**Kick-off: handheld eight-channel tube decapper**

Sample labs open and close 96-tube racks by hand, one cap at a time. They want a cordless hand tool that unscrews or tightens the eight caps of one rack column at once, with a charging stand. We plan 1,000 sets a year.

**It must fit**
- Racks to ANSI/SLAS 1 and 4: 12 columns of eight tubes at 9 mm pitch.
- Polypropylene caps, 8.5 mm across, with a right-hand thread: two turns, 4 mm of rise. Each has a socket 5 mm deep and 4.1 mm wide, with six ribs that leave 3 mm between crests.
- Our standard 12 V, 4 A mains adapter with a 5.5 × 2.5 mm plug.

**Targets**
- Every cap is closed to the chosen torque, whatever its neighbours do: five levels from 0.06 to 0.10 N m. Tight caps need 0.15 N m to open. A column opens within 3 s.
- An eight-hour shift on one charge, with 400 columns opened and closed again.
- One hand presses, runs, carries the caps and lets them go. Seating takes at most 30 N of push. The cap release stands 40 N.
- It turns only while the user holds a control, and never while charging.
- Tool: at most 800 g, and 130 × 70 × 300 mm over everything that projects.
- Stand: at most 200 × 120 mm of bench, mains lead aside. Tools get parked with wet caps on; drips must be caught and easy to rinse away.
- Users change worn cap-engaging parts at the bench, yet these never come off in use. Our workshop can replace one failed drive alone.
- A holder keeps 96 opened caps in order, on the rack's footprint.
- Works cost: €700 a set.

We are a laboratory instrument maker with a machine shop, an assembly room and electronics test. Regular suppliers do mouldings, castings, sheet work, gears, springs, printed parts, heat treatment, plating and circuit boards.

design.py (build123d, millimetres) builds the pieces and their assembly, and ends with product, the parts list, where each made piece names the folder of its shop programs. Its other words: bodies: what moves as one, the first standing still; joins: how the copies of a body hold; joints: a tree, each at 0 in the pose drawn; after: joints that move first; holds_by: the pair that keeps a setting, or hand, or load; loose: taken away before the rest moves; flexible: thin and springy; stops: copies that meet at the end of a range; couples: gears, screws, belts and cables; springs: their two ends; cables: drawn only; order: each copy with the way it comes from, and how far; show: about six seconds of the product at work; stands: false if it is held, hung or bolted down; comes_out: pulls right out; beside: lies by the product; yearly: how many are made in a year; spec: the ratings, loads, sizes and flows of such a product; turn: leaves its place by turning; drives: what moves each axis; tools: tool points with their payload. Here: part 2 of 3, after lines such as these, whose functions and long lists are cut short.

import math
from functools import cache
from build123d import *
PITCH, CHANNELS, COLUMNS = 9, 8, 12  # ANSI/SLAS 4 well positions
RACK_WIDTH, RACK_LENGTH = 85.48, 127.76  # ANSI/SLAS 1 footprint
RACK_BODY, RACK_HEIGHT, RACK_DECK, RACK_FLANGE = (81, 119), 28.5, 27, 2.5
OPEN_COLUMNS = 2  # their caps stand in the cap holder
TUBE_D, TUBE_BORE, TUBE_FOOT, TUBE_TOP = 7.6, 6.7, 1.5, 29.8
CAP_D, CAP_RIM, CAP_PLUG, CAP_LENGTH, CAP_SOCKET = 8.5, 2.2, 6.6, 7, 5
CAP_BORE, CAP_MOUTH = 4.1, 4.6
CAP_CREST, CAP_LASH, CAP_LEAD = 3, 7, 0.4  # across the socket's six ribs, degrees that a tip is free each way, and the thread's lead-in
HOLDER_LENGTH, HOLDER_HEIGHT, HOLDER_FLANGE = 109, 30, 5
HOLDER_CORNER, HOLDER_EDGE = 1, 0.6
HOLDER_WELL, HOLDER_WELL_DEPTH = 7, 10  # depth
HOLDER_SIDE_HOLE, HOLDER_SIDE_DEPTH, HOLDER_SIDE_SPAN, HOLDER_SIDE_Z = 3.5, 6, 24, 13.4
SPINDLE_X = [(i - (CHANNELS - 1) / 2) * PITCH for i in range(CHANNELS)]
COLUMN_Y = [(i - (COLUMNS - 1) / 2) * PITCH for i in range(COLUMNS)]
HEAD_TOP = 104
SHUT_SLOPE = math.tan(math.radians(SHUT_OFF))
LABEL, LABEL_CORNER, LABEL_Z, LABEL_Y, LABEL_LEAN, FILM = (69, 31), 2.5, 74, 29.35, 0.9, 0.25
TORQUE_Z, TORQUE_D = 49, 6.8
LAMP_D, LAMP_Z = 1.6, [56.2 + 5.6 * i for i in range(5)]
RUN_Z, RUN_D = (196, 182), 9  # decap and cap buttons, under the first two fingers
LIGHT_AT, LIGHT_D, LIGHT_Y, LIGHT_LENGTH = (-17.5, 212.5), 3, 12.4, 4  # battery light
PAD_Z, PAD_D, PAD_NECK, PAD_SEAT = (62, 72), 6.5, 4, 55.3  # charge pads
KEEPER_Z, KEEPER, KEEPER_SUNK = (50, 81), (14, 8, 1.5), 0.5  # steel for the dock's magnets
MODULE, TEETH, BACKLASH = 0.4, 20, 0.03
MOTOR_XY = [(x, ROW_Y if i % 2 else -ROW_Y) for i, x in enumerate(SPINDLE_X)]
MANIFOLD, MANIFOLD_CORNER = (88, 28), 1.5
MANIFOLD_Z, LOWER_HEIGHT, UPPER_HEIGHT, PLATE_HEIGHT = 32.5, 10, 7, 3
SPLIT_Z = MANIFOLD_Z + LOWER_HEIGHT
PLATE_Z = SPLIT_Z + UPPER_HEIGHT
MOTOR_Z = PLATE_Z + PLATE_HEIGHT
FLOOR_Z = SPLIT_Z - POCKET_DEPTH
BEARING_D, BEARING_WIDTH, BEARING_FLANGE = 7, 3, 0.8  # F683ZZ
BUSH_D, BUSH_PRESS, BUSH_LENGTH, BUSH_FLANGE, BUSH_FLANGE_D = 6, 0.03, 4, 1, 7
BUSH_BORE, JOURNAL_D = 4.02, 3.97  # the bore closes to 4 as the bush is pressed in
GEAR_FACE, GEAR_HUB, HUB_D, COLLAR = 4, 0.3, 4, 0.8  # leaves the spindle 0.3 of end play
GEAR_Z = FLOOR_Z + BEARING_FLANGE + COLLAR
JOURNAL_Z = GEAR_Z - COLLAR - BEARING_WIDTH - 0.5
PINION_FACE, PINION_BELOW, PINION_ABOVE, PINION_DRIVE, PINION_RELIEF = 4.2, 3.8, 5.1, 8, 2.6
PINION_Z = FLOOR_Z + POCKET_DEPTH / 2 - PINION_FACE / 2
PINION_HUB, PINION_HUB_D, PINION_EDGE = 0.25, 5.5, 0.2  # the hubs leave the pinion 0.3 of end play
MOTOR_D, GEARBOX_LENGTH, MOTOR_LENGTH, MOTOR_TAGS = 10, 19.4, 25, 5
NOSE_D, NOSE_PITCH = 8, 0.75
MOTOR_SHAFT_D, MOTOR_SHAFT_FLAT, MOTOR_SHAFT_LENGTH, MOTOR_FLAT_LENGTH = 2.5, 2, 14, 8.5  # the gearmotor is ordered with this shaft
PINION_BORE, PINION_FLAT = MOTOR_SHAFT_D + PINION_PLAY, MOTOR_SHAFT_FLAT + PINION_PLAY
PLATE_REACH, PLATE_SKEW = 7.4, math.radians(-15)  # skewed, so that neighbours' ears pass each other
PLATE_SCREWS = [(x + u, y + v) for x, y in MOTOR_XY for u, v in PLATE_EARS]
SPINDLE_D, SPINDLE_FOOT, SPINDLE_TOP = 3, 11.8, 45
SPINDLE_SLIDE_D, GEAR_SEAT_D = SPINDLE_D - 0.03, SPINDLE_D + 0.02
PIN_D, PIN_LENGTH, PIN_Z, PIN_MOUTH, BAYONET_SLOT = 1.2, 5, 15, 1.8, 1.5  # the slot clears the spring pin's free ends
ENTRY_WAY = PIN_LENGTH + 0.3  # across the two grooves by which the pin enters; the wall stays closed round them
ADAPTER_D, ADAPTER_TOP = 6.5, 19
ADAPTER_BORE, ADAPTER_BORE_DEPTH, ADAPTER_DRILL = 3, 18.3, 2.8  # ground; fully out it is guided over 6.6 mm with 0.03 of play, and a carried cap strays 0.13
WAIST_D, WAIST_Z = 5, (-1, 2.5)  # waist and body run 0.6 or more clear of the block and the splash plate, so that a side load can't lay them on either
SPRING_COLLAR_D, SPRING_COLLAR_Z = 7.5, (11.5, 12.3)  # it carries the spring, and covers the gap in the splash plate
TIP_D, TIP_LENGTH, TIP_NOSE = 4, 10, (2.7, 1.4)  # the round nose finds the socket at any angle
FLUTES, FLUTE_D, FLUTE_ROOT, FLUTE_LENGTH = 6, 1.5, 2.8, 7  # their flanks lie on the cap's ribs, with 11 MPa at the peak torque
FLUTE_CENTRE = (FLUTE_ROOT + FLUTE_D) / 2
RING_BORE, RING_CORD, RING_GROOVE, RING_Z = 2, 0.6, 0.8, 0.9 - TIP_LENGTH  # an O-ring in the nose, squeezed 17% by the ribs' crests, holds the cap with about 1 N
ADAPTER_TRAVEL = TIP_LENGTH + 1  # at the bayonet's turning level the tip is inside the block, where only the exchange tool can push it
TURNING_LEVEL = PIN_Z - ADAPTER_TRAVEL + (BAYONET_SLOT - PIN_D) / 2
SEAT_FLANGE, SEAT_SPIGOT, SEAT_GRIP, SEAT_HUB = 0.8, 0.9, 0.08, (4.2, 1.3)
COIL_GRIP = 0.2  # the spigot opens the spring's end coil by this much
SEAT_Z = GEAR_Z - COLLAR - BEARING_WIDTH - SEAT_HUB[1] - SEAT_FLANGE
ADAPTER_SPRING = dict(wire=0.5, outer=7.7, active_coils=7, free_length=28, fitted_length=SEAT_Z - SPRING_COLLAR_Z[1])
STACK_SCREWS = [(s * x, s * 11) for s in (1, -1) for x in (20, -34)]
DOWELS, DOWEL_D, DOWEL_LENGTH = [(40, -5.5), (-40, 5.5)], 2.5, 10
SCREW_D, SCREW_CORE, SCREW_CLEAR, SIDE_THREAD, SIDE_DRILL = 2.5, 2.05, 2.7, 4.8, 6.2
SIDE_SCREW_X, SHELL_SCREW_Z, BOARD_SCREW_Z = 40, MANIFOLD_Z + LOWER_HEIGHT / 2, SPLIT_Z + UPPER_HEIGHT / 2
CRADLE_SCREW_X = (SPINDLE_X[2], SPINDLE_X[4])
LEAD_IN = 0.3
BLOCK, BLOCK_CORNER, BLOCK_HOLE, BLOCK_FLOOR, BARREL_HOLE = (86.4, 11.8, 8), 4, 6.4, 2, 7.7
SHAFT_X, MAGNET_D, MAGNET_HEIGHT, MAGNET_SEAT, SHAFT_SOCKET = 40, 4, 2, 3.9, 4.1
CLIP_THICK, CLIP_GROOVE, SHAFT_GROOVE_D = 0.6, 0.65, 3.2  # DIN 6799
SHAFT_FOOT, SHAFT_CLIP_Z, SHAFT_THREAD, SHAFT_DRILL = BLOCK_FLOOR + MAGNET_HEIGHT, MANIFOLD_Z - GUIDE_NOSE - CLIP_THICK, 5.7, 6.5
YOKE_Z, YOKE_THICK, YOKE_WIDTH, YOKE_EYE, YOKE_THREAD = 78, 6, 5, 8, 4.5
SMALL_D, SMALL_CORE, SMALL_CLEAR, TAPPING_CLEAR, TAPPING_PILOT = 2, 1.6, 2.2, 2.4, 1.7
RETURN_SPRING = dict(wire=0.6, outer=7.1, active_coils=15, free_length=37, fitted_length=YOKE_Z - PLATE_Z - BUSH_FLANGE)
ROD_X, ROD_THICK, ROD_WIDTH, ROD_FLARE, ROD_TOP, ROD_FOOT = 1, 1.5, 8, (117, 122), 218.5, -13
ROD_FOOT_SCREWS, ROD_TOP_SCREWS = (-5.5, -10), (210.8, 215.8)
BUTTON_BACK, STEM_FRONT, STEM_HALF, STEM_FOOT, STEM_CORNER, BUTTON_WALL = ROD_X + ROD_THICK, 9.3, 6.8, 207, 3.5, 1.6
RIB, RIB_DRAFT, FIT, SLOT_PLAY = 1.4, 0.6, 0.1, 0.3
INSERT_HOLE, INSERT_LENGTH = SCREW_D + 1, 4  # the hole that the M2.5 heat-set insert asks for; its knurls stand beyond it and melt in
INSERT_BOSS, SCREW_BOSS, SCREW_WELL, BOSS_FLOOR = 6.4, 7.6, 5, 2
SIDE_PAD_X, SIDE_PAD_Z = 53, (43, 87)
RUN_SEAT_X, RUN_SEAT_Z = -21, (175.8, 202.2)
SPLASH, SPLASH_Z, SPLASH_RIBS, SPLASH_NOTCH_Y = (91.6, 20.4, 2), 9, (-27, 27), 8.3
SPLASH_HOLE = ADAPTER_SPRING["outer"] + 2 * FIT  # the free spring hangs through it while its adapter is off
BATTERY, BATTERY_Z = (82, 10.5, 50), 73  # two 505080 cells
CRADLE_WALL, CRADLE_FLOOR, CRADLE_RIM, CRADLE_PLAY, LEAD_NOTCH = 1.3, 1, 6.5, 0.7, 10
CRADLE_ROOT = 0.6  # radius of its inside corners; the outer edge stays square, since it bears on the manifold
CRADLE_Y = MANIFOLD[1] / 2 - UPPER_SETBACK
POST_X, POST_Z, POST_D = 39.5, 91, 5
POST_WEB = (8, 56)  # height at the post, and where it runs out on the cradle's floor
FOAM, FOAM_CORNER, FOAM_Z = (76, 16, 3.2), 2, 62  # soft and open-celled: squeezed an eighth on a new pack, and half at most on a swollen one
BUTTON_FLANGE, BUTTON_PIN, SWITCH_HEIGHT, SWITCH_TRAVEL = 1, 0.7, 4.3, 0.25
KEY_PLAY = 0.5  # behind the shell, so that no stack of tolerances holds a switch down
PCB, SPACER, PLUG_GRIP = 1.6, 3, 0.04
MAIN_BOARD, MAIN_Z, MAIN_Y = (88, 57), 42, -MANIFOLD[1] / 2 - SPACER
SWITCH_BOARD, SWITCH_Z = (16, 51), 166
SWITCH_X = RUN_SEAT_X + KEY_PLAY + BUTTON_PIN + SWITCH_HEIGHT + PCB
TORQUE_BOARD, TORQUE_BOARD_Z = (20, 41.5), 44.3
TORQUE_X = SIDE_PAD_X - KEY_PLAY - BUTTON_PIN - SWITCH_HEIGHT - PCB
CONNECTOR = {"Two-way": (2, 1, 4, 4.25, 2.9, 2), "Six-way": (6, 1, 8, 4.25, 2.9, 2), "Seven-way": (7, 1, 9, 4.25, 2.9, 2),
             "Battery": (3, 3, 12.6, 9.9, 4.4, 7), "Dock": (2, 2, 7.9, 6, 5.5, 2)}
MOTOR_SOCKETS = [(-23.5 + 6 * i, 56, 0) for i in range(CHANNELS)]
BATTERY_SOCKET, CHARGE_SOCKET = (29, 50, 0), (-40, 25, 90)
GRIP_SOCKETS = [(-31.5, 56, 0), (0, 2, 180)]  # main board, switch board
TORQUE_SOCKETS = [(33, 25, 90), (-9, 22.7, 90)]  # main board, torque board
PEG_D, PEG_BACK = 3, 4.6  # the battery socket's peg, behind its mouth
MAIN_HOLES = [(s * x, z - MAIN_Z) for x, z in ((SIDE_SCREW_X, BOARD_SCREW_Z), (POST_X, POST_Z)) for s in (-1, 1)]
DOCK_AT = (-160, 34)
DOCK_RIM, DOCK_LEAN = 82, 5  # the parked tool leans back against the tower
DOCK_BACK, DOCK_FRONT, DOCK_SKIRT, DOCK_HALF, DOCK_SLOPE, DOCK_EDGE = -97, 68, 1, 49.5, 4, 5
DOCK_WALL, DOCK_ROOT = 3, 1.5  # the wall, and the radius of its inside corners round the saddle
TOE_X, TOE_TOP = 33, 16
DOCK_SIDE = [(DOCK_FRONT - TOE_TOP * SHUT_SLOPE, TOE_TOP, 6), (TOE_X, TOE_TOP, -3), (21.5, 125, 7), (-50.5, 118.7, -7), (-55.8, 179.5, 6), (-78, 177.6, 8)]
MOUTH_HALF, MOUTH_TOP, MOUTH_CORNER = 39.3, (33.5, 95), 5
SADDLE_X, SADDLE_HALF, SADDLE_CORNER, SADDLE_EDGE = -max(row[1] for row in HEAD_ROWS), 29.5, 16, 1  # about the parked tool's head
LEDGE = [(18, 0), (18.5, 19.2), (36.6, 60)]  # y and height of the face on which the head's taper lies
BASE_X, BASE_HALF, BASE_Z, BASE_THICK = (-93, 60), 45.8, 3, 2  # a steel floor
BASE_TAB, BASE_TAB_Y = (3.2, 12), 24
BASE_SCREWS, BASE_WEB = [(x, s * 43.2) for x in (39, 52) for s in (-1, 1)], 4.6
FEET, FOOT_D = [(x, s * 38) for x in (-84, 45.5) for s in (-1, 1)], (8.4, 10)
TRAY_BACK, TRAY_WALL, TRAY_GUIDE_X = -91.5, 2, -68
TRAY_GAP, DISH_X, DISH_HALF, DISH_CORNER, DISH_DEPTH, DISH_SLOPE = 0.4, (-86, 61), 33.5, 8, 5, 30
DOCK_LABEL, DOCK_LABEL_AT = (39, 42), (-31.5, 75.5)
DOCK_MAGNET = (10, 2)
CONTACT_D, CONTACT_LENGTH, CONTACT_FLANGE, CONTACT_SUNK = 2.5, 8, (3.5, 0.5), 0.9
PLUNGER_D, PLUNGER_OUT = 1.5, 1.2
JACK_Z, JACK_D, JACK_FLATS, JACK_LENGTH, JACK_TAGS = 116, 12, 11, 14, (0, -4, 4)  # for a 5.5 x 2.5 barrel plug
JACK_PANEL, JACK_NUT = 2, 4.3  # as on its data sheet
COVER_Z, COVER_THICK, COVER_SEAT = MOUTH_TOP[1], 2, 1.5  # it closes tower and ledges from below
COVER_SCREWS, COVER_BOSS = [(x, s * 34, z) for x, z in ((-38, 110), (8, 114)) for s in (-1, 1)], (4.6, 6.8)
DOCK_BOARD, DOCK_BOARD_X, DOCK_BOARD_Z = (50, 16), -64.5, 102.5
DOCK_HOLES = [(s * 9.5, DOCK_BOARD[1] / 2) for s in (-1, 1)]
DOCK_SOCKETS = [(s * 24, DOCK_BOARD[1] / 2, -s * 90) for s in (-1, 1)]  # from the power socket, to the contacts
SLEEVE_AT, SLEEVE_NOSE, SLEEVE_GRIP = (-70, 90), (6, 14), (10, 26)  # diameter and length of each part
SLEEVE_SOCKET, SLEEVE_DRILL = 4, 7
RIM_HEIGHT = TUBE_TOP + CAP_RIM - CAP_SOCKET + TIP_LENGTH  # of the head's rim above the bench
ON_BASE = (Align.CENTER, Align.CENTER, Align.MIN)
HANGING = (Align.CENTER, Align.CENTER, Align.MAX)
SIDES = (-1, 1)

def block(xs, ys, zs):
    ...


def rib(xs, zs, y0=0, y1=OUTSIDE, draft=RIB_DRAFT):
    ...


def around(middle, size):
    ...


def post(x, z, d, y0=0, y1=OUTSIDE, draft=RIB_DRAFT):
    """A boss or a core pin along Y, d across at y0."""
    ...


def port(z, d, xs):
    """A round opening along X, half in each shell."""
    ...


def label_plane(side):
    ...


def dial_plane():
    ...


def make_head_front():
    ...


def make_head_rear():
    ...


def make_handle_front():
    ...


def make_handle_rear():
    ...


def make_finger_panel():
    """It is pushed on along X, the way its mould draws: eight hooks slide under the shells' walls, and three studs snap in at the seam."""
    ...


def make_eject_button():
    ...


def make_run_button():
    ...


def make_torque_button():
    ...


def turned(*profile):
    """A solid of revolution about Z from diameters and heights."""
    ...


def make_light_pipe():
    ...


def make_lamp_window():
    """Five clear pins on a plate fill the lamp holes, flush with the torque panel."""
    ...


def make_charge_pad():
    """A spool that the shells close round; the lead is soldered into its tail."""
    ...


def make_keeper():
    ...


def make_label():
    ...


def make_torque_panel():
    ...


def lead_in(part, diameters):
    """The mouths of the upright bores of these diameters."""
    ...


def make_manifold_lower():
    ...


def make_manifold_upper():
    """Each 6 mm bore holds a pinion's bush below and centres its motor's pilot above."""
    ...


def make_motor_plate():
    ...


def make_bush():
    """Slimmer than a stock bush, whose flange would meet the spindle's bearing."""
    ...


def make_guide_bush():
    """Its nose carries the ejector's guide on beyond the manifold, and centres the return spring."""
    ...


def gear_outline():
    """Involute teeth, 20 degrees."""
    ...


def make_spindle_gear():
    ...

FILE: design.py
def make_pinion():
    top = PINION_FACE + PINION_ABOVE
    with BuildPart() as pinion:
        with Locations((0, 0, -PINION_BELOW)):
            Cylinder(JOURNAL_D / 2, PINION_BELOW + top, align=ON_BASE)
        chamfer(pinion.edges().filter_by(GeomType.CIRCLE), PINION_EDGE)
        with Locations((0, 0, PINION_FACE / 2)):
            Cylinder(PINION_HUB_D / 2, PINION_FACE + 2 * PINION_HUB)
        extrude(gear_outline(), amount=PINION_FACE, dir=(0, 0, 1))
        with BuildSketch(Plane.XY.offset(top)):  # D bore for the motor's flatted shaft
            Circle(PINION_BORE / 2)
            split(bisect_by=Plane.YZ.offset(PINION_FLAT - PINION_BORE / 2), keep=Keep.BOTTOM)
        extrude(amount=-top, mode=Mode.SUBTRACT)
        add(turned((0, top), (PINION_BORE + 2 * LEAD_IN, top), (0, top - PINION_BORE / 2 - LEAD_IN)), mode=Mode.SUBTRACT)
        add(turned((0, -PINION_BELOW), (PINION_RELIEF, -PINION_BELOW), (PINION_RELIEF, top - PINION_DRIVE), (0, top - PINION_DRIVE + 0.4)), mode=Mode.SUBTRACT)
    return pinion.part


def make_spindle():
    """It alone carries its tip's side load, so no groove weakens it below the bearing."""
    with BuildPart() as spindle:
        add(turned((0, SPINDLE_FOOT), (SPINDLE_SLIDE_D, SPINDLE_FOOT), (SPINDLE_SLIDE_D, JOURNAL_Z), (SPINDLE_D, JOURNAL_Z),
                   (SPINDLE_D, GEAR_Z - COLLAR), (HUB_D, GEAR_Z - COLLAR), (HUB_D, GEAR_Z), (GEAR_SEAT_D, GEAR_Z),
                   (GEAR_SEAT_D, GEAR_Z + GEAR_FACE), (SPINDLE_D, GEAR_Z + GEAR_FACE), (SPINDLE_D, SPINDLE_TOP), (0, SPINDLE_TOP)))
        ends = spindle.edges().filter_by(GeomType.CIRCLE).sort_by(Axis.Z)
        chamfer([ends[0], ends[-1]], LEAD_IN)
        with Locations(Plane((SPINDLE_SLIDE_D / 2, 0, PIN_Z), z_dir=(1, 0, 0))):
            CounterSinkHole(PIN_D / 2, PIN_MOUTH / 2, counter_sink_angle=90)
    return spindle.part


def flutes(turn=0):
    with BuildSketch() as circles:
        with PolarLocations(FLUTE_CENTRE, FLUTES, turn):
            Circle(FLUTE_D / 2)
    return circles.sketch


def ribbed_socket(turn=0):
    """The section that takes a tip. Each flank of a rib has the curve of a flute that is turned against it."""
    with BuildSketch() as socket:
        Circle(CAP_BORE / 2)
        add(flutes(turn - CAP_LASH) & flutes(turn + CAP_LASH), mode=Mode.SUBTRACT)
        Circle(CAP_CREST / 2)
    return socket.sketch


def make_adapter():
    """The pin enters by the grooves along Y, turns a quarter turn at the hard stop, and rises into the closed legs along X."""
    bottom, (low, high), (nose, reach) = ADAPTER_TOP - ADAPTER_BORE_DEPTH, SPRING_COLLAR_Z, TIP_NOSE
    with BuildPart() as adapter:
        add(turned((0, -TIP_LENGTH), (nose - 2 * LEAD_IN, -TIP_LENGTH), (nose, LEAD_IN - TIP_LENGTH), (nose, reach - TIP_LENGTH),
                   (TIP_D, reach + LEAD_IN - TIP_LENGTH), (TIP_D, WAIST_Z[0] - (WAIST_D - TIP_D) / 2), (WAIST_D, WAIST_Z[0]), (WAIST_D, WAIST_Z[1]),
                   (ADAPTER_D, WAIST_Z[1] + LEAD_IN), (ADAPTER_D, low), (SPRING_COLLAR_D, low + LEAD_IN), (SPRING_COLLAR_D, high), (ADAPTER_D, high),
                   (ADAPTER_D, ADAPTER_TOP - LEAD_IN), (ADAPTER_D - 2 * LEAD_IN, ADAPTER_TOP), (ADAPTER_BORE + 2 * LEAD_IN, ADAPTER_TOP),
                   (ADAPTER_BORE, ADAPTER_TOP - LEAD_IN), (ADAPTER_BORE, bottom), (ADAPTER_DRILL, bottom), (ADAPTER_DRILL, bottom - 0.3), (0, bottom - 0.8)))
        add(ring(RING_BORE, ADAPTER_D, *around(RING_Z, RING_GROOVE)), mode=Mode.SUBTRACT)
        extrude(Pos(0, 0, -TIP_LENGTH) * flutes(), amount=FLUTE_LENGTH, mode=Mode.SUBTRACT)
        with BuildSketch(Plane.YZ):
            with Locations((0, PIN_Z - ADAPTER_TRAVEL / 2)):
                SlotOverall(ADAPTER_TRAVEL + PIN_D, BAYONET_SLOT, rotation=90)
        extrude(amount=ADAPTER_D, both=True, mode=Mode.SUBTRACT)
        for s in SIDES:  # the two quarter turns
            with BuildSketch(Plane((-s * BAYONET_SLOT / 2, 0, TURNING_LEVEL), x_dir=(0, s, 0), z_dir=(s, 0, 0))):
                Circle(BAYONET_SLOT / 2)
                Rectangle(ADAPTER_D, BAYONET_SLOT, align=(Align.MIN, Align.CENTER))
            extrude(amount=ADAPTER_D, mode=Mode.SUBTRACT)
        with BuildSketch(Plane.XY.offset(TURNING_LEVEL)):
            RectangleRounded(BAYONET_SLOT, ENTRY_WAY, LEAD_IN)
        extrude(amount=ADAPTER_TOP, mode=Mode.SUBTRACT)
    return adapter.part


def make_spring_seat():
    """Its hub is pushed up against the bearing's inner ring. Its spigot grips the spring's end coil, which so stays when the adapter is changed."""
    bore, spigot = SPINDLE_SLIDE_D - SEAT_GRIP, ADAPTER_SPRING["outer"] - 2 * ADAPTER_SPRING["wire"] + COIL_GRIP
    hub, top = SEAT_HUB[0], SEAT_FLANGE + SEAT_HUB[1]
    return turned((bore, -SEAT_SPIGOT), (spigot - 2 * LEAD_IN, -SEAT_SPIGOT), (spigot, LEAD_IN - SEAT_SPIGOT), (spigot, 0), (ADAPTER_SPRING["outer"], 0),
                  (ADAPTER_SPRING["outer"], SEAT_FLANGE), (hub + 1, SEAT_FLANGE), (hub, top), (bore + 2 * LEAD_IN, top), (bore, top - LEAD_IN))


def coil(spring):
    with BuildPart() as tube:
        Cylinder(spring["outer"] / 2, spring["fitted_length"], align=ON_BASE)
        Hole(spring["outer"] / 2 - spring["wire"])
    return tube.part


def make_adapter_spring():
    return coil(ADAPTER_SPRING)


def make_splash_plate():
    with BuildPart() as plate:
        with BuildSketch():
            RectangleRounded(*SPLASH[:2], 5.5)
            with Locations(*[(x, 0) for x in SPINDLE_X]):
                Circle(SPLASH_HOLE / 2, mode=Mode.SUBTRACT)
            with Locations(*[(s * SHAFT_X, 0) for s in SIDES]):
                Circle(2.3, mode=Mode.SUBTRACT)
            with Locations(*[(x, s * (SPLASH_NOTCH_Y + 2)) for x in SPLASH_RIBS for s in SIDES]):
                Rectangle(RIB + 0.3, 4, mode=Mode.SUBTRACT)
        extrude(amount=SPLASH[2])
    return plate.part


# ---------------------------------------------------------------- ejector
def make_ejection_block():
    """Each shaft stands on a magnet in a blind socket. Upside down the block finds no socket, and the adapters' bodies push it off."""
    with BuildPart() as bar:
        with BuildSketch():
            RectangleRounded(*BLOCK[:2], BLOCK_CORNER)
        extrude(amount=BLOCK[2])
        with Locations(*[(x, 0, BLOCK[2]) for x in SPINDLE_X]):
            CounterBoreHole(BLOCK_HOLE / 2, BARREL_HOLE / 2, BLOCK[2] - BLOCK_FLOOR)
        with Locations(*[(s * SHAFT_X, 0, BLOCK[2]) for s in SIDES]):
            CounterBoreHole(MAGNET_SEAT / 2, SHAFT_SOCKET / 2, BLOCK[2] - SHAFT_FOOT, BLOCK[2] - BLOCK_FLOOR)
        chamfer(ShapeList(lead_in(bar, (BARREL_HOLE, SHAFT_SOCKET))).group_by(Axis.Z)[-1], LEAD_IN)
    return bar.part


def make_ejector_shaft():
    groove = (SHAFT_CLIP_Z, SHAFT_CLIP_Z + CLIP_GROOVE)
    return turned((0, SHAFT_FOOT), (JOURNAL_D - 2 * LEAD_IN, SHAFT_FOOT), (JOURNAL_D, SHAFT_FOOT + LEAD_IN), (JOURNAL_D, groove[0]),
                  (SHAFT_GROOVE_D, groove[0]), (SHAFT_GROOVE_D, groove[1]), (JOURNAL_D, groove[1]), (JOURNAL_D, YOKE_Z - LEAD_IN),
                  (JOURNAL_D - 2 * LEAD_IN, YOKE_Z), (SMALL_D, YOKE_Z), (SMALL_D, YOKE_Z - SHAFT_THREAD), (SMALL_CORE, YOKE_Z - SHAFT_THREAD),
                  (SMALL_CORE, YOKE_Z - SHAFT_DRILL), (0, YOKE_Z - SHAFT_DRILL - 0.5))


def make_return_spring():
    return coil(RETURN_SPRING)


def make_yoke():
    with BuildPart() as yoke:
        with BuildSketch() as outline:
            Rectangle(2 * SHAFT_X, YOKE_WIDTH)
            with Locations(*[(s * SHAFT_X, 0) for s in SIDES]):
                Circle(YOKE_EYE / 2)
            fillet([v for v in outline.vertices() if abs(v.Y) > 1], 2)
        extrude(amount=YOKE_THICK)
        with Locations(*[(s * SHAFT_X, 0) for s in SIDES]):
            Hole(SMALL_CLEAR / 2)
        with Locations(*[(x, 0, YOKE_THICK) for x in ROD_FOOT_SCREWS]):
            CounterBoreHole(SMALL_CORE / 2, SMALL_D / 2, YOKE_THREAD)  # M2
    return yoke.part


def make_push_rod():
    foot = YOKE_Z + YOKE_THICK
    with BuildPart() as rod:
        with BuildSketch(Plane.XZ) as side:
            Polygon((ROD_FOOT, foot), (BUTTON_BACK, foot), (BUTTON_BACK, ROD_TOP), (ROD_X, ROD_TOP), (ROD_X, foot + ROD_THICK), (ROD_FOOT, foot + ROD_THICK), align=None)
            fillet(side.vertices().sort_by_distance((ROD_X, foot + ROD_THICK, 0))[0], ROD_THICK)
            fillet(side.vertices().sort_by_distance((BUTTON_BACK, foot, 0))[0], 2 * ROD_THICK)
        extrude(amount=ROD_WIDTH, both=True)
        with BuildSketch(Plane.YZ):  # narrow where it passes between the motors
            edge = [(YOKE_WIDTH / 2, foot), (YOKE_WIDTH / 2, ROD_FLARE[0]), (ROD_WIDTH / 2, ROD_FLARE[1]), (ROD_WIDTH / 2, ROD_TOP)]
            Polygon(*edge, *[(-y, z) for y, z in edge[::-1]], align=None)
            with Locations(*[(0, z) for z in ROD_TOP_SCREWS]):
                Circle(TAPPING_CLEAR / 2, mode=Mode.SUBTRACT)
        extrude(amount=20, both=True, mode=Mode.INTERSECT)
        with Locations(*[(x, 0, foot) for x in ROD_FOOT_SCREWS]):
            Hole(SMALL_CLEAR / 2)
    return rod.part


# ---------------------------------------------------------------- battery and boards
def post_web(x):
    """It spreads a post's load along the cradle's thin floor."""
    (high, low), top = POST_WEB, BATTERY_Z + BATTERY[2] / 2
    with BuildPart() as web:
        with BuildSketch(Plane.YZ.offset(x)):
            Polygon((CRADLE_Y, low), (CRADLE_Y, top), (CRADLE_Y - high, POST_Z + 1), align=None)
        extrude(amount=RIB, both=True)
        add(rib(around(x, CRADLE_FLOOR), (low, top), CRADLE_Y - high), mode=Mode.INTERSECT)
    return web.part


def make_battery_cradle():
    """A tray behind the motors. Two hollow posts reach past them and carry the top of the main board."""
    face, tab = MANIFOLD[1] / 2, (CRADLE_SCREW_X[0] - 4, CRADLE_SCREW_X[1] + 4)
    inside = (BATTERY[0] + 2 * CRADLE_PLAY, BATTERY[2] + 2 * CRADLE_PLAY)
    back = Plane((0, CRADLE_Y, BATTERY_Z), x_dir=(1, 0, 0), z_dir=(0, 1, 0))
    with BuildPart() as cradle:
        with BuildSketch(back):
            RectangleRounded(inside[0] + 2 * CRADLE_WALL, inside[1] + 2 * CRADLE_WALL, 2.5)
        extrude(amount=CRADLE_FLOOR + CRADLE_RIM, taper=1)
        add(rib(tab, (SHELL_SCREW_Z - 4, BATTERY_Z), face + BOSS_FLOOR, face, 1))
        fillet(cradle.edges(Select.NEW).group_by(Axis.Y)[-1], CRADLE_ROOT)
        with BuildSketch(back.offset(CRADLE_FLOOR)):
            RectangleRounded(*inside, 1)
        extrude(amount=CRADLE_RIM + 1, taper=-1, mode=Mode.SUBTRACT)
        fillet(cradle.edges(Select.LAST).group_by(Axis.Y)[0], CRADLE_ROOT)
        add(rib(around(BATTERY_SOCKET[0], LEAD_NOTCH), around(BATTERY_Z + BATTERY[2] / 2, 6), CRADLE_Y + CRADLE_FLOOR + 1, draft=1), mode=Mode.SUBTRACT)  # for the pack's leads
        add([post(x, SHELL_SCREW_Z, SCREW_CLEAR, face - 1) for x in CRADLE_SCREW_X], mode=Mode.SUBTRACT)
        for x, _ in MAIN_HOLES[2:]:
            add(post(x, POST_Z, POST_D, MAIN_Y, CRADLE_Y + 0.5, 1))
            add(post_web(x))
            add(post(x, POST_Z, 2.4, MAIN_Y + 7, CRADLE_Y + 2), mode=Mode.SUBTRACT)
            add(post(x, POST_Z, TAPPING_PILOT, MAIN_Y + 8, MAIN_Y - 1, 0.5), mode=Mode.SUBTRACT)
    return cradle.part


def make_foam_pad():
    with BuildPart() as pad:
        with BuildSketch():
            RectangleRounded(*FOAM[:2], FOAM_CORNER)
        extrude(amount=FOAM[2])
    return pad.part


def bare_board(size, holes=()):
    with BuildPart() as board:
        with BuildSketch():
            Rectangle(*size, align=(Align.CENTER, Align.MIN))
            for d, places in holes:
                with Locations(*places):
                    Circle(d / 2, mode=Mode.SUBTRACT)
        extrude(amount=PCB)
    return board.part


def make_main_board():
    return bare_board(MAIN_BOARD, [(SCREW_CLEAR, MAIN_HOLES), (PEG_D, [(BATTERY_SOCKET[0], BATTERY_SOCKET[1] - PEG_BACK)])])


def make_switch_board():
    return bare_board(SWITCH_BOARD)


def make_torque_board():
    return bare_board(TORQUE_BOARD)


def make_dock_board():
    return bare_board(DOCK_BOARD, [(SCREW_CLEAR, DOCK_HOLES)])


# ---------------------------------------------------------------- charging dock
PARKED = Location((0, 0, DOCK_RIM), (0, -DOCK_LEAN, 0))
BASE_TOP, COVER_TOP = BASE_Z + BASE_THICK, COVER_Z + COVER_THICK
BOARD_SCREWS = [(DOCK_BOARD_X - v, u, DOCK_BOARD_Z) for u, v in DOCK_HOLES]


def both_sides(points):
    """The outline that has these points on its right."""
    return [*points, *[(-u, v) for u, v in points[::-1]]]


def cheek_plane(side, wall=0):
    slope = math.radians(DOCK_SLOPE)
    return Plane((0, side * DOCK_HALF, 0), x_dir=(-side, 0, 0), z_dir=(0, side * math.cos(slope), math.sin(slope))).offset(-wall)


def saddle_plane(z):
    """On the tower's face, opposite this height of the parked tool."""
    return Plane(PARKED * Location(Plane.YZ.offset(SADDLE_X)) * Location((0, z)))


def contact_plane(z):
    return Plane(saddle_plane(z).origin, x_dir=(0, 1, 0), z_dir=(1, 0, 0)).offset(-CONTACT_SUNK)


def jack_plane():
    x, z, _ = DOCK_SIDE[-1]
    return Plane((DOCK_BACK + (x - DOCK_BACK) * JACK_Z / z, 0, JACK_Z), x_dir=(0, 1, 0), z_dir=(-z, 0, x - DOCK_BACK))


def dock_body(wall=0):
    """Toe, ledge and tower between two sloping cheeks, or the room that lies one wall inside."""
    with BuildPart() as body:
        with BuildSketch(Plane.XZ) as side:
            Polygon((DOCK_BACK, 0), (DOCK_BACK, -10), (DOCK_FRONT + 10 * SHUT_SLOPE, -10), *[(x, z) for x, z, _ in DOCK_SIDE], align=None)
            if wall:
                offset(amount=-wall, kind=Kind.INTERSECTION)
            for x, z, radius in DOCK_SIDE:
                fillet(side.vertices().sort_by_distance((x, z, 0))[0], abs(radius - wall))
        extrude(amount=DOCK_HALF + 5, both=True)
        for s in SIDES:
            split(bisect_by=cheek_plane(s, wall), keep=Keep.BOTTOM)
        split(bisect_by=Plane.XY.offset(DOCK_SKIRT))
        fillet([e for e in body.edges() if abs(e.center().Y) > 1 and e.center().Z > DOCK_SKIRT + 1], DOCK_EDGE - wall)
    return body.part


def dock_saddle(wall=0, blended=False):
    """The room for the tool's head: a vee between the ledges, which ends in the tower's rounded hollow. Inside the shell its creases are blended."""
    with BuildPart() as saddle:
        with BuildSketch():
            with Locations((SADDLE_X - wall, 0)):
                RectangleRounded(DOCK_FRONT - SADDLE_X, 2 * (SADDLE_HALF + wall), SADDLE_CORNER + wall, align=(Align.MIN, Align.CENTER))
        extrude(amount=HEAD_TOP + 10)
        with BuildSketch(Plane.YZ) as vee:
            Polygon(*both_sides([*LEDGE, (LEDGE[-1][0], HEAD_TOP + 20)]), align=None)
            if wall:
                offset(amount=wall, kind=Kind.INTERSECTION)
            if blended:
                fillet(vee.vertices().group_by(Axis.Y)[1], wall)
        extrude(amount=DOCK_FRONT, both=True, mode=Mode.INTERSECT)
        if blended:
            fillet([e for e in saddle.edges(Select.NEW) if e.center().X < SADDLE_X / 2 and e.center().Z > 1], wall)
    return PARKED * saddle.part


def dock_mouth():
    """The opening of the front, for the caps and the tray."""
    with BuildPart() as mouth:
        with BuildSketch(Plane.YZ) as outline:
            Polygon(*both_sides([(MOUTH_HALF + 0.2, 0), (MOUTH_HALF, TOE_TOP + 4), MOUTH_TOP]), align=None)
            fillet(outline.vertices().group_by(Axis.Y)[-1], MOUTH_CORNER)
        extrude(amount=DOCK_FRONT + 5)
    return mouth.part


def hanging_rib(xs, ys, height):
    """A rib of the dock that stands on the floor plate, and grows upward by the draft."""
    with BuildPart() as web:
        with BuildSketch(Plane.XY.offset(BASE_TOP)):
            with Locations((sum(xs) / 2, sum(ys) / 2)):
                Rectangle(max(xs) - min(xs), max(ys) - min(ys))
        extrude(amount=height, taper=-RIB_DRAFT)
    return web.part


def tower_seats():
    """Pockets for the magnets and holes for the spring contacts."""
    d, deep = DOCK_MAGNET
    pocket = turned((0, -deep), (d + FIT, -deep), (d + 0.9, 1), (0, 1))
    hole = turned((0, -DOCK_WALL), (CONTACT_D + FIT, -DOCK_WALL), (CONTACT_D + FIT, 0), (CONTACT_FLANGE[0] + 0.3, 0), (CONTACT_FLANGE[0] + 0.3, 2), (0, 2))
    return [saddle_plane(z) * pocket for z in KEEPER_Z] + [contact_plane(z) * hole for z in PAD_Z]


def back_holes(reach=1):
    """The socket's hole, with its two flats, and the slots for the floor plate's tabs."""
    through = (DOCK_BACK - reach, jack_plane().origin.X + DOCK_WALL + 1)
    socket = port(JACK_Z - 0.15, JACK_D + 0.4, through) & block(through, (-JACK_D, JACK_D), around(JACK_Z - 0.15, JACK_FLATS + 0.5))
    return [socket, *(block((DOCK_BACK - reach, BASE_X[0]), around(s * BASE_TAB_Y, BASE_TAB[1] + SLOT_PLAY), (BASE_Z - SLOT_PLAY, BASE_TOP)) for s in SIDES)]


def upright(d, length):
    """A boss or a core pin of the dock, d across at z = 0, that grows by the draft along its length, up or down."""
    return turned((0, 0), (d, 0), (d + 2 * abs(length) * math.tan(math.radians(RIB_DRAFT)), length), (0, length))

def make_dock_shell():
    with BuildPart() as room:
        add(dock_body(DOCK_WALL))
        add(dock_saddle(DOCK_WALL, blended=True).split(Plane.XY.offset(COVER_TOP)), mode=Mode.SUBTRACT)
        fillet([e for e in room.edges(Select.NEW) if e.center().Z > COVER_TOP + FIT], DOCK_ROOT)
        add([Pos(place) * upright(COVER_BOSS[0], COVER_BOSS[1] + 1) for place in COVER_SCREWS], mode=Mode.SUBTRACT)
        add(hanging_rib((TOE_X - 2, DOCK_FRONT), around(0, 2 * (MOUTH_HALF + DOCK_WALL)), TOE_TOP), mode=Mode.SUBTRACT)
        add([hanging_rib(around(x, BASE_WEB), around(y, 10), TOE_TOP) for x, y in BASE_SCREWS], mode=Mode.SUBTRACT)
        add([hanging_rib(around(TRAY_GUIDE_X, 1), (s * MOUTH_HALF, s * DOCK_HALF), 125) for s in SIDES], mode=Mode.SUBTRACT)
    with BuildPart() as shell:
        add(dock_body())
        add(dock_saddle(), mode=Mode.SUBTRACT)
        fillet([e for e in shell.edges(Select.NEW) if e.center().X > SADDLE_X / 2 and e.center().Z > COVER_TOP], SADDLE_EDGE)
        add(room.part, mode=Mode.SUBTRACT)
        add(dock_mouth(), mode=Mode.SUBTRACT)
        add(tower_seats() + back_holes(), mode=Mode.SUBTRACT)
        add([Pos(x, y, z + COVER_BOSS[1]) * upright(TAPPING_PILOT - FIT, -COVER_BOSS[1]) for x, y, z in COVER_SCREWS], mode=Mode.SUBTRACT)
        with BuildSketch(Plane.XY.offset(BASE_TOP)):
            with Locations(*BASE_SCREWS):
                Circle(TAPPING_PILOT / 2 + 0.03)
        extrude(amount=TOE_TOP - BASE_TOP - DOCK_WALL, taper=RIB_DRAFT, mode=Mode.SUBTRACT)
    return shell.part


def make_dock_cover():
    """It lies under the saddle's wall, shuts the socket's tags and all wiring off from the chamber over the tray, and carries the dock's board."""
    board_post = DOCK_BOARD_Z - COVER_TOP
    with BuildPart() as cover:
        add(dock_body(DOCK_WALL + SLOT_PLAY) & block((DOCK_BACK, DOCK_FRONT), around(0, 2 * DOCK_HALF), (COVER_Z, COVER_TOP)))
        add(dock_saddle(SLOT_PLAY), mode=Mode.SUBTRACT)
        add([hanging_rib(around(TRAY_GUIDE_X, 1 + 2 * SLOT_PLAY), (s * (MOUTH_HALF - SLOT_PLAY), s * DOCK_HALF), COVER_TOP) for s in SIDES], mode=Mode.SUBTRACT)
        for x, y, z in COVER_SCREWS:
            add(Pos(x, y, z) * upright(SCREW_BOSS, COVER_TOP - z))
            add(Pos(x, y, z - COVER_SEAT) * upright(SCREW_WELL, COVER_Z - z), mode=Mode.SUBTRACT)
            add(Pos(x, y, z) * upright(TAPPING_CLEAR, -COVER_SEAT), mode=Mode.SUBTRACT)
        for x, y, z in BOARD_SCREWS:
            add(Pos(x, y, z) * upright(COVER_BOSS[0], -board_post))
            add(Pos(x, y, COVER_TOP) * upright(TAPPING_PILOT - FIT, board_post), mode=Mode.SUBTRACT)
    return cover.part


def make_dock_base():
    """Its two tabs hook into the shell's back, and four screws hold it to the toes."""
    with BuildPart() as base:
        with BuildSketch():
            with Locations((sum(BASE_X) / 2, 0)):
                RectangleRounded(BASE_X[1] - BASE_X[0], 2 * BASE_HALF, 3)
            with Locations(*[(BASE_X[0], s * BASE_TAB_Y) for s in SIDES]):
                RectangleRounded(2 * BASE_TAB[0], BASE_TAB[1], 1)
            with Locations(*BASE_SCREWS):
                Circle(TAPPING_CLEAR / 2, mode=Mode.SUBTRACT)
        extrude(amount=BASE_THICK)
    return base.part


def tray_body(wall=0):
    """A dished slab that is flush with the toes, or the room under it."""
    (x, z, radius), half = DOCK_SIDE[0], MOUTH_HALF - TRAY_GAP - wall
    with BuildPart() as body:
        with BuildSketch(Plane.XZ) as side:
            Polygon((TRAY_BACK - 0.5 + wall, -10), (DOCK_FRONT + 10 * SHUT_SLOPE - wall, -10), (x - wall, z - wall), (TRAY_BACK + wall, z - wall), align=None)
            fillet(side.vertices().sort_by_distance((x, z, 0))[0], radius - wall)
        extrude(amount=DOCK_HALF, both=True)
        with BuildSketch(Plane.YZ):
            Polygon(*both_sides([(half + 0.25, DOCK_SKIRT), (half, z + 1)]), align=None)
        extrude(amount=DOCK_BACK, both=True, mode=Mode.INTERSECT)
        fillet([e for e in body.edges() if abs(e.center().Y) > 1 and e.center().Z > DOCK_SKIRT + 1 and e.center().X > DISH_X[0]], 0.8)
        with BuildSketch(Plane.XY.offset(z)):
            with Locations((sum(DISH_X) / 2, 0)):
                grow = wall / math.cos(math.radians(DISH_SLOPE))
                RectangleRounded(DISH_X[1] - DISH_X[0] + 2 * grow, 2 * (DISH_HALF + grow), DISH_CORNER + grow)
        extrude(amount=-DISH_DEPTH - wall, taper=DISH_SLOPE, mode=Mode.SUBTRACT)
        floor, *_, brim = body.edges(Select.LAST).group_by(lambda e: round((e @ 0.5).Z, 1))
        fillet(floor, 3 + wall)
        if not wall:
            fillet(brim, 3)
    return body.part


def make_drip_tray():
    """It slides in on the floor plate, between the toes; its front wall hides the plate's edge."""
    with BuildPart() as tray:
        add(tray_body())
        add(tray_body(TRAY_WALL), mode=Mode.SUBTRACT)
        with BuildSketch(Plane.XZ):
            Polygon((DOCK_BACK, 0), (BASE_X[1] + 1, 0), (BASE_X[1] + FIT, BASE_TOP), (DOCK_BACK, BASE_TOP), align=None)
        extrude(amount=DOCK_HALF, both=True, mode=Mode.SUBTRACT)
    return tray.part


def make_dock_label():
    with BuildPart() as label:
        with BuildSketch():
            RectangleRounded(*DOCK_LABEL, LABEL_CORNER)
        extrude(amount=FILM)
    return label.part


# ---------------------------------------------------------------- on the bench
def make_exchange_tool():
    """Its ribbed socket takes an adapter's tip, pushes it to the hard stop and turns it."""
    (nose, reach), (grip, length) = SLEEVE_NOSE, SLEEVE_GRIP
    drilled = reach - SLEEVE_DRILL
    with BuildPart() as sleeve:
        add(turned((0, -length), (grip - 1, -length), (grip, 0.5 - length), (grip, -2), (nose, 0), (nose, reach - LEAD_IN), (nose - 2 * LEAD_IN, reach),
                   (CAP_MOUTH, reach), (CAP_CREST, reach - (CAP_MOUTH - CAP_CREST) / 2), (CAP_CREST, drilled), (0, drilled - 0.55)))
        extrude(Pos(0, 0, reach) * ribbed_socket(), amount=-SLEEVE_SOCKET, mode=Mode.SUBTRACT)
    return sleeve.part


def make_cap_holder():
    with BuildPart() as holder:
        Box(RACK_WIDTH, RACK_LENGTH, HOLDER_FLANGE, align=ON_BASE)
        fillet(holder.edges().filter_by(Axis.Z), 2)
        with BuildSketch():
            RectangleRounded(RACK_WIDTH, HOLDER_LENGTH, HOLDER_CORNER)
        extrude(amount=HOLDER_HEIGHT)
        chamfer(holder.edges().group_by(Axis.Z)[-1], HOLDER_EDGE)
        with Locations((0, 0, HOLDER_HEIGHT)):
            with GridLocations(PITCH, PITCH, CHANNELS, COLUMNS):
                CounterSinkHole(HOLDER_WELL / 2, HOLDER_WELL / 2 + LEAD_IN, HOLDER_WELL_DEPTH, 90)
        walls = [Plane((s * x / 2, s * y / 2, HOLDER_SIDE_Z), x_dir=(0, 0, 1), z_dir=(s * x, s * y, 0)) for s in SIDES for x, y in ((RACK_WIDTH, 0), (0, HOLDER_LENGTH))]
        with Locations(*walls):
            with GridLocations(0, HOLDER_SIDE_SPAN, 1, 2):
                Cylinder(HOLDER_SIDE_HOLE / 2, HOLDER_SIDE_DEPTH, align=HANGING, mode=Mode.SUBTRACT)
    return holder.part


def make_tube_rack():
    with BuildPart() as rack:
        with BuildSketch():
            RectangleRounded(RACK_WIDTH, RACK_LENGTH, 3)
        extrude(amount=RACK_FLANGE)
        with BuildSketch():
            RectangleRounded(*RACK_BODY, 2)
        extrude(amount=RACK_HEIGHT)
        with Locations((0, 0, RACK_DECK)):
            Box(CHANNELS * PITCH + 3, COLUMNS * PITCH + 3, 5, align=ON_BASE, mode=Mode.SUBTRACT)
            with GridLocations(PITCH, PITCH, CHANNELS, COLUMNS):
                Hole(TUBE_D / 2 + 0.05, RACK_DECK - TUBE_FOOT)
        with Locations(*[(0, s * RACK_BODY[1] / 2, RACK_HEIGHT - 5) for s in SIDES]):
            Box(44, 2, 2, mode=Mode.SUBTRACT)  # grooves for the lid's catches
    return rack.part


def make_tube():
    length = TUBE_TOP - TUBE_FOOT
    return turned((0, 0), (TUBE_D, 0), (TUBE_D, length), (TUBE_BORE, length), (TUBE_BORE, 4), (0, 1))


def make_cap():
    with BuildPart() as cap:  # its thread is left plain
        add(turned((0, -CAP_MOUTH / 2), (CAP_MOUTH, 0), (CAP_D - 0.6, 0), (CAP_D, -0.3), (CAP_D, -CAP_RIM), (CAP_PLUG, -CAP_RIM),
                   (CAP_PLUG, CAP_LEAD - CAP_LENGTH), (CAP_PLUG - 2 * CAP_LEAD, -CAP_LENGTH), (0, -CAP_LENGTH)))
        extrude(ribbed_socket(90), amount=-CAP_SOCKET, mode=Mode.SUBTRACT)
    return cap.part


# ---------------------------------------------------------------- bought parts
def make_gearmotor():
    top, bore = GEARBOX_LENGTH + MOTOR_LENGTH, MOTOR_SHAFT_D + 0.07
    with BuildPart() as motor:
        add(turned((0, 0), (bore, 0), (bore, -5), (4.6, -5), (4.6, -4), (BUSH_D - 0.02, -4), (BUSH_D - 0.02, -PLATE_HEIGHT), (NOSE_D, -PLATE_HEIGHT),
                   (NOSE_D, 0), (MOTOR_D, 0), (MOTOR_D, GEARBOX_LENGTH - 0.2), (MOTOR_D - 0.4, GEARBOX_LENGTH), (MOTOR_D, GEARBOX_LENGTH + 0.2),
                   (MOTOR_D, top - 0.3), (MOTOR_D - 0.6, top), (0, top)))
        with Locations(*[(s * MOTOR_TAGS / 2, 0, top) for s in SIDES]):
            Box(0.4, 1.5, 2, align=ON_BASE)  # solder tags
    return motor.part


def make_gearmotor_shaft():
    with BuildPart() as shaft:
        Cylinder(MOTOR_SHAFT_D / 2, MOTOR_SHAFT_LENGTH, align=HANGING)
        chamfer(shaft.edges().sort_by(Axis.Z)[0], 0.15)
        with Locations((MOTOR_SHAFT_FLAT, 0, -MOTOR_SHAFT_LENGTH)):
            Box(MOTOR_SHAFT_D, MOTOR_SHAFT_D, MOTOR_FLAT_LENGTH, align=ON_BASE, mode=Mode.SUBTRACT)
    return shaft.part


def make_bearing_outer():
    low = BEARING_FLANGE - BEARING_WIDTH
    return turned((4.9, low), (BEARING_D, low), (BEARING_D, 0), (8.1, 0), (8.1, BEARING_FLANGE), (4.9, BEARING_FLANGE),
                  (4.9, BEARING_FLANGE - 0.3), (4.36, BEARING_FLANGE - 0.3), (4.36, low + 0.3), (4.9, low + 0.3))


def ring(bore, d, low, high):
    return turned((bore, low), (d, low), (d, high), (bore, high))


def make_bearing_inner():
    return ring(SPINDLE_D, 4.3, BEARING_FLANGE - BEARING_WIDTH, BEARING_FLANGE)


def make_clip(groove, d):
    with BuildPart() as clip:
        with BuildSketch():
            Circle(d / 2)
            Circle(groove / 2, mode=Mode.SUBTRACT)
            Rectangle(d, 0.84 * groove, align=(Align.MIN, Align.CENTER), mode=Mode.SUBTRACT)
        extrude(amount=CLIP_THICK)
    return clip.part


def make_pin(d, length):
    with BuildPart() as pin:
        Cylinder(d / 2, length, align=ON_BASE)
        chamfer(pin.edges().filter_by(GeomType.CIRCLE), min(d / 10, 0.2))
    return pin.part


def make_cap_screw(d, length):
    head, key = {2: (3.8, 1.5), 2.5: (4.5, 2)}[d]
    with BuildPart() as screw:
        add(turned((0, -length), (0.76 * d, -length), (d, 0.12 * d - length), (d, 0), (head, 0), (head, 0.9 * d), (head - 0.4, d), (0, d)))
        with BuildSketch(Plane.XY.offset(d)):
            RegularPolygon(key / 2, 6, major_radius=False)
        extrude(amount=-0.55 * d, mode=Mode.SUBTRACT)
    return screw.part


def make_tapping_screw():
    with BuildPart() as screw:
        add(turned((0, -6.5), (0.4, -6.5), (2.2, -4.7), (2.2, 0), (4.2, 0), (4.2, 1.1), (2.8, 1.8), (0, 1.8)))
        with BuildSketch(Plane.XY.offset(1.8)):
            Rectangle(2.2, 0.5)
            Rectangle(0.5, 2.2)
        extrude(amount=-1, mode=Mode.SUBTRACT)
    return screw.part


def make_battery():
    with BuildPart() as pack:
        Box(*BATTERY)
        fillet(pack.edges(), 1.5)
    return pack.part


def make_switch_body():
    with BuildPart() as body:
        Box(6, 6, 3.5, align=ON_BASE)
        with GridLocations(0, 4.5, 1, 2):
            Box(9, 0.7, 0.3, align=ON_BASE)  # terminals
        with Locations((0, 0, 3.5)):
            Hole(1.85, 1.3)
    return body.part


def make_switch_plunger():
    with BuildPart() as plunger:
        with Locations((0, 0, SWITCH_HEIGHT)):
            Cylinder(1.75, 1.6, align=HANGING)
    return plunger.part


def make_plug(kind, grip=PLUG_GRIP):
    """The socket's mouth is at y = 0 and faces +Y; ribs low on each side key the plug, and it holds by friction."""
    _, _, width, depth, height, out = CONNECTOR[kind]
    with BuildPart() as plug:
        add(block(around(0, width - 1.6 + grip), (-0.7 * depth, 0), (0.5, height - 0.4)))
        add(block(around(0, width - 0.8), (-0.7 * depth, 0), (0.5, 1.1)))
        add(block(around(0, width - 0.6), (0, out), (0.2, height)))
    return plug.part


def make_socket(kind):
    _, _, width, depth, height, _ = CONNECTOR[kind]
    with BuildPart() as socket:
        Box(width, depth, height, align=(Align.CENTER, Align.MAX, Align.MIN))
        add(make_plug(kind, grip=0), mode=Mode.SUBTRACT)
    return socket.part


def make_grip_ring():
    with BuildPart() as o_ring:
        Torus((RING_BORE + RING_CORD) / 2, RING_CORD / 2)
    return o_ring.part


def make_contact_barrel():
    (flange, high), bore = CONTACT_FLANGE, PLUNGER_D + 0.06
    return turned((0, -CONTACT_LENGTH), (PLUNGER_D, -CONTACT_LENGTH), (PLUNGER_D, 2 - CONTACT_LENGTH), (CONTACT_D, 2.5 - CONTACT_LENGTH), (CONTACT_D, 0),
                  (flange, 0), (flange, high), (bore, high), (bore, -2 - PLUNGER_OUT), (0, -2 - PLUNGER_OUT))


def make_contact_plunger():
    with BuildPart() as plunger:
        with Locations((0, 0, -2)):
            Cylinder(PLUNGER_D / 2, 2 + CONTACT_SUNK + PLUNGER_OUT, align=ON_BASE)
        fillet(plunger.edges().sort_by(Axis.Z)[-1], 0.6)
    return plunger.part


def make_jack_body():
    with BuildPart() as body:
        Cylinder(JACK_D / 2, JACK_LENGTH, align=HANGING)
        Box(JACK_D, JACK_FLATS, 2 * JACK_LENGTH, mode=Mode.INTERSECT)
        Cylinder(6.9, 2, align=ON_BASE)
        chamfer(body.edges().group_by(Axis.Z)[-1], 0.5)
        with Locations((0, 0, 2)):
            Hole(3.15, 10)
    return body.part


def make_jack_contacts():
    with BuildPart() as metal:
        with Locations((0, 0, 1)):
            Cylinder(2.45 / 2, 9, align=HANGING)
        fillet(metal.edges().group_by(Axis.Z)[-1], 0.7)
        with Locations(*[(0, y, -JACK_LENGTH) for y in JACK_TAGS]):
            Box(2.2, 0.4, 4.5, align=HANGING)
        with Locations(Plane.XZ.shift_origin((0, 0, -JACK_LENGTH - 2.9))):
            Hole(0.6)  # wire eyes
    return metal.part


def make_jack_nut():
    with BuildPart() as nut:
        with BuildSketch(Plane.XY.offset(-JACK_PANEL)):
            RegularPolygon(7, 6, major_radius=False, rotation=30)
            Circle(JACK_D / 2 + 0.02, mode=Mode.SUBTRACT)
        extrude(amount=-JACK_NUT)
    return nut.part


# ---------------------------------------------------------------- places
def point(x, y, z):
    """A point of the tool, above the bench."""
    return [x, y, z + RIM_HEIGHT]


def at(x=0, y=0, z=0, turn=0):
    return Location(point(x, y, z), (0, 0, turn))


def facing(x, y, z, way, x_dir=None):
    return Location(Plane(point(x, y, z), x_dir=x_dir, z_dir=way))


def on_board(board, x, y, turn=0):
    return board * Location((x, y, PCB), (0, 0, turn))


UP, DOWN, FRONT, REAR, HOOK_SIDE, THUMB_SIDE = (0, 0, 1), (0, 0, -1), (0, -1, 0), (0, 1, 0), (-1, 0, 0), (1, 0, 0)
MAIN_PLACE = facing(0, MAIN_Y, MAIN_Z, FRONT, THUMB_SIDE)
SWITCH_PLACE = facing(SWITCH_X, 0, SWITCH_Z, HOOK_SIDE, FRONT)
TORQUE_PLACE = facing(TORQUE_X, 0, TORQUE_BOARD_Z, THUMB_SIDE, REAR)
SWITCH_PLACES = [on_board(SWITCH_PLACE, 0, z - SWITCH_Z) for z in RUN_Z] + [on_board(TORQUE_PLACE, 0, TORQUE_Z - TORQUE_BOARD_Z)]
DOCK = Location((*DOCK_AT, 0))
DOCK_BOARD_PLACE = DOCK * Location((DOCK_BOARD_X, 0, DOCK_BOARD_Z), (0, 0, 90))
SOCKET_PLACES = {"Two-way": [on_board(MAIN_PLACE, *s) for s in MOTOR_SOCKETS + [CHARGE_SOCKET]], "Battery": [on_board(MAIN_PLACE, *BATTERY_SOCKET)],
                 "Six-way": [on_board(b, *s) for b, s in zip((MAIN_PLACE, SWITCH_PLACE), GRIP_SOCKETS)],
                 "Seven-way": [on_board(b, *s) for b, s in zip((MAIN_PLACE, TORQUE_PLACE), TORQUE_SOCKETS)],
                 "Dock": [on_board(DOCK_BOARD_PLACE, *s) for s in DOCK_SOCKETS]}
BEARING_PLACES = [facing(x, 0, z, way) for z, way in ((FLOOR_Z, UP), (SPLIT_Z, DOWN)) for x in SPINDLE_X]
HALF_TOOTH = 180 / TEETH
BATTERY_Y = CRADLE_Y + CRADLE_FLOOR + BATTERY[1] / 2
RACK_Y = -COLUMN_Y[OPEN_COLUMNS]
CONTACT_PLACES, JACK_PLACE = [DOCK * Location(contact_plane(z)) for z in PAD_Z], DOCK * Location(jack_plane())

if __name__ == "__main__":
    run_button, charge_pad, keeper = make_run_button(), make_charge_pad(), make_keeper()
    spindle, spindle_gear, pinion, adapter = make_spindle(), make_spindle_gear(), make_pinion(), make_adapter()
    adapter_spring, return_spring, ejector_shaft = make_adapter_spring(), make_return_spring(), make_ejector_shaft()
    gearmotor, gearmotor_shaft = make_gearmotor(), make_gearmotor_shaft()
    motor_plate, spring_seat, grip_ring = make_motor_plate(), make_spring_seat(), make_grip_ring()
    bearing_outer, bearing_inner, bush, guide_bush = make_bearing_outer(), make_bearing_inner(), make_bush(), make_guide_bush()
    shaft_clip = make_clip(SHAFT_GROOVE_D, 7)
    cross_pin, dowel, magnet = make_pin(PIN_D, PIN_LENGTH), make_pin(DOWEL_D, DOWEL_LENGTH), make_pin(MAGNET_D, MAGNET_HEIGHT)
    spacer = ring(SCREW_CLEAR, 5, 0, SPACER)
    insert = ring(SCREW_D, INSERT_HOLE, -INSERT_LENGTH, 0)  # without the knurls that lie in the plastic
    short_screw, medium_screw, long_screw = (make_cap_screw(SCREW_D, length) for length in (6, 8, 16))
    rod_screw, motor_screw, yoke_screw = (make_cap_screw(SMALL_D, length) for length in (5, 8, 10))
    tapping_screw, foot = make_tapping_screw(), turned((0, -BASE_Z), (FOOT_D[0], -BASE_Z), (FOOT_D[1], 0), (0, 0))
    dock_magnet, contact_barrel, contact_plunger = make_pin(*DOCK_MAGNET), make_contact_barrel(), make_contact_plunger()
    switch_body, switch_plunger = make_switch_body(), make_switch_plunger()
    sockets, plugs = {kind: make_socket(kind) for kind in CONNECTOR}, {kind: make_plug(kind) for kind in CONNECTOR}
    tube, cap = make_tube(), make_cap()
    assembly = Compound(children=[
        at() * make_head_front(),  # Head shell front-1
        at() * make_head_rear(),  # Head shell rear-1
        at() * make_handle_front(),  # Handle shell front-1
        at() * make_handle_rear(),  # Handle shell rear-1
        at() * make_finger_panel(),  # Finger panel-1
        at() * Location(label_plane(-1)) * make_label(),  # Label-1
        at() * Location(dial_plane().offset(0.07)) * make_torque_panel(),  # Torque panel-1
        *[facing(RUN_SEAT_X + KEY_PLAY, 0, z, HOOK_SIDE) * run_button for z in RUN_Z],  # Run button
        facing(SIDE_PAD_X - KEY_PLAY, 0, TORQUE_Z, THUMB_SIDE) * make_torque_button(),  # Torque button-1
        facing(LIGHT_AT[0], LIGHT_Y, LIGHT_AT[1], REAR) * make_light_pipe(),  # Light pipe-1
        facing(SIDE_PAD_X, 0, LAMP_Z[2], THUMB_SIDE, REAR) * make_lamp_window(),  # Lamp window-1
        *[facing(-PAD_SEAT, 0, z, HOOK_SIDE) * charge_pad for z in PAD_Z],  # Charge pad
        *[facing(-SIDE_PAD_X - KEEPER_SUNK, 0, z, THUMB_SIDE, REAR) * keeper for z in KEEPER_Z],  # Dock keeper
        at(z=MANIFOLD_Z) * make_manifold_lower(),  # Manifold lower-1
        at(z=SPLIT_Z) * make_manifold_upper(),  # Manifold upper-1
        *[at(x, y, PLATE_Z, math.degrees(PLATE_SKEW)) * motor_plate for x, y in MOTOR_XY],  # Motor plate
        *[at(x, y, MOTOR_Z) * motor_screw for x, y in PLATE_SCREWS],  # Motor screw
        *[at(x, y, SPLIT_Z - 0.6 * DOWEL_LENGTH) * dowel for x, y in DOWELS],  # Dowel
        *[facing(x, y, MANIFOLD_Z, DOWN) * long_screw for x, y in STACK_SCREWS],  # Manifold screw
        *[at(x, y, MOTOR_Z) * gearmotor for x, y in MOTOR_XY],  # Gearmotor
        *[at(x, y, MOTOR_Z, HALF_TOOTH) * gearmotor_shaft for x, y in MOTOR_XY],  # Gearmotor shaft
        *[at(x, y, PINION_Z, HALF_TOOTH) * pinion for x, y in MOTOR_XY],  # Pinion
        *[facing(x, y, z, way) * bush for z, way in ((FLOOR_Z, UP), (SPLIT_Z, DOWN)) for x, y in MOTOR_XY],  # Pinion bush
        *[place * bearing_outer for place in BEARING_PLACES],  # Bearing outer ring
        *[place * bearing_inner for place in BEARING_PLACES],  # Bearing inner ring
        *[at(x, turn=90) * spindle for x in SPINDLE_X],  # Spindle
        *[at(x, 0, GEAR_Z) * spindle_gear for x in SPINDLE_X],  # Spindle gear
        *[at(x, 0, SEAT_Z) * spring_seat for x in SPINDLE_X],  # Spring seat
        *[at(x, 0, SPRING_COLLAR_Z[1]) * adapter_spring for x in SPINDLE_X],  # Adapter spring
        *[facing(x, -PIN_LENGTH / 2, PIN_Z, REAR) * cross_pin for x in SPINDLE_X],  # Cross pin
        *[at(x, turn=90) * adapter for x in SPINDLE_X],  # Adapter
        *[at(x, 0, RING_Z) * grip_ring for x in SPINDLE_X],  # Grip ring
        at(z=SPLASH_Z) * make_splash_plate(),  # Splash plate-1
        at() * make_ejection_block(),  # Ejection block-1
        *[at(s * SHAFT_X, 0, BLOCK_FLOOR) * magnet for s in SIDES],  # Magnet
        *[at(s * SHAFT_X) * ejector_shaft for s in SIDES],  # Ejector shaft
        *[facing(s * SHAFT_X, 0, z, way) * guide_bush for z, way in ((MANIFOLD_Z, DOWN), (PLATE_Z, UP)) for s in SIDES],  # Guide bush
        *[at(s * SHAFT_X, 0, SHAFT_CLIP_Z, 90) * shaft_clip for s in SIDES],  # Shaft clip
        *[at(s * SHAFT_X, 0, PLATE_Z + BUSH_FLANGE) * return_spring for s in SIDES],  # Return spring
        at(z=YOKE_Z) * make_yoke(),  # Yoke-1
        *[at(s * SHAFT_X, 0, YOKE_Z + YOKE_THICK) * yoke_screw for s in SIDES],  # Yoke screw
        at() * make_push_rod(),  # Push rod-1
        *[at(x, 0, YOKE_Z + YOKE_THICK + ROD_THICK) * rod_screw for x in ROD_FOOT_SCREWS],  # Rod screw
        at() * make_eject_button(),  # Eject button-1
        *[facing(ROD_X, 0, z, HOOK_SIDE) * tapping_screw for z in ROD_TOP_SCREWS],  # Tapping screw
        *[on_board(MAIN_PLACE, *hole) * tapping_screw for hole in MAIN_HOLES[2:]],  # Tapping screw
        at() * make_battery_cradle(),  # Battery cradle-1
        *[facing(x, MANIFOLD[1] / 2 + BOSS_FLOOR, SHELL_SCREW_Z, REAR) * short_screw for x in CRADLE_SCREW_X],  # Cradle screw
        at(0, BATTERY_Y, BATTERY_Z) * make_battery(),  # Battery-1
        facing(0, BATTERY_Y + BATTERY[1] / 2, FOAM_Z, REAR, THUMB_SIDE) * make_foam_pad(),  # Foam pad-1
        MAIN_PLACE * make_main_board(),  # Main board-1
        *[MAIN_PLACE * Location((*hole, -SPACER)) * spacer for hole in MAIN_HOLES[:2]],  # Spacer
        *[on_board(MAIN_PLACE, *hole) * medium_screw for hole in MAIN_HOLES[:2]],  # Board screw
        SWITCH_PLACE * make_switch_board(),  # Switch board-1
        TORQUE_PLACE * make_torque_board(),  # Torque board-1
        *[place * switch_body for place in SWITCH_PLACES],  # Switch
        *[place * switch_plunger for place in SWITCH_PLACES],  # Switch plunger
        *[place * sockets["Two-way"] for place in SOCKET_PLACES["Two-way"]],  # Two-way socket
        *[place * plugs["Two-way"] for place in SOCKET_PLACES["Two-way"]],  # Two-way plug
        *[place * sockets["Battery"] for place in SOCKET_PLACES["Battery"]],  # Battery socket
        *[place * plugs["Battery"] for place in SOCKET_PLACES["Battery"]],  # Battery plug
        *[place * sockets["Six-way"] for place in SOCKET_PLACES["Six-way"]],  # Six-way socket
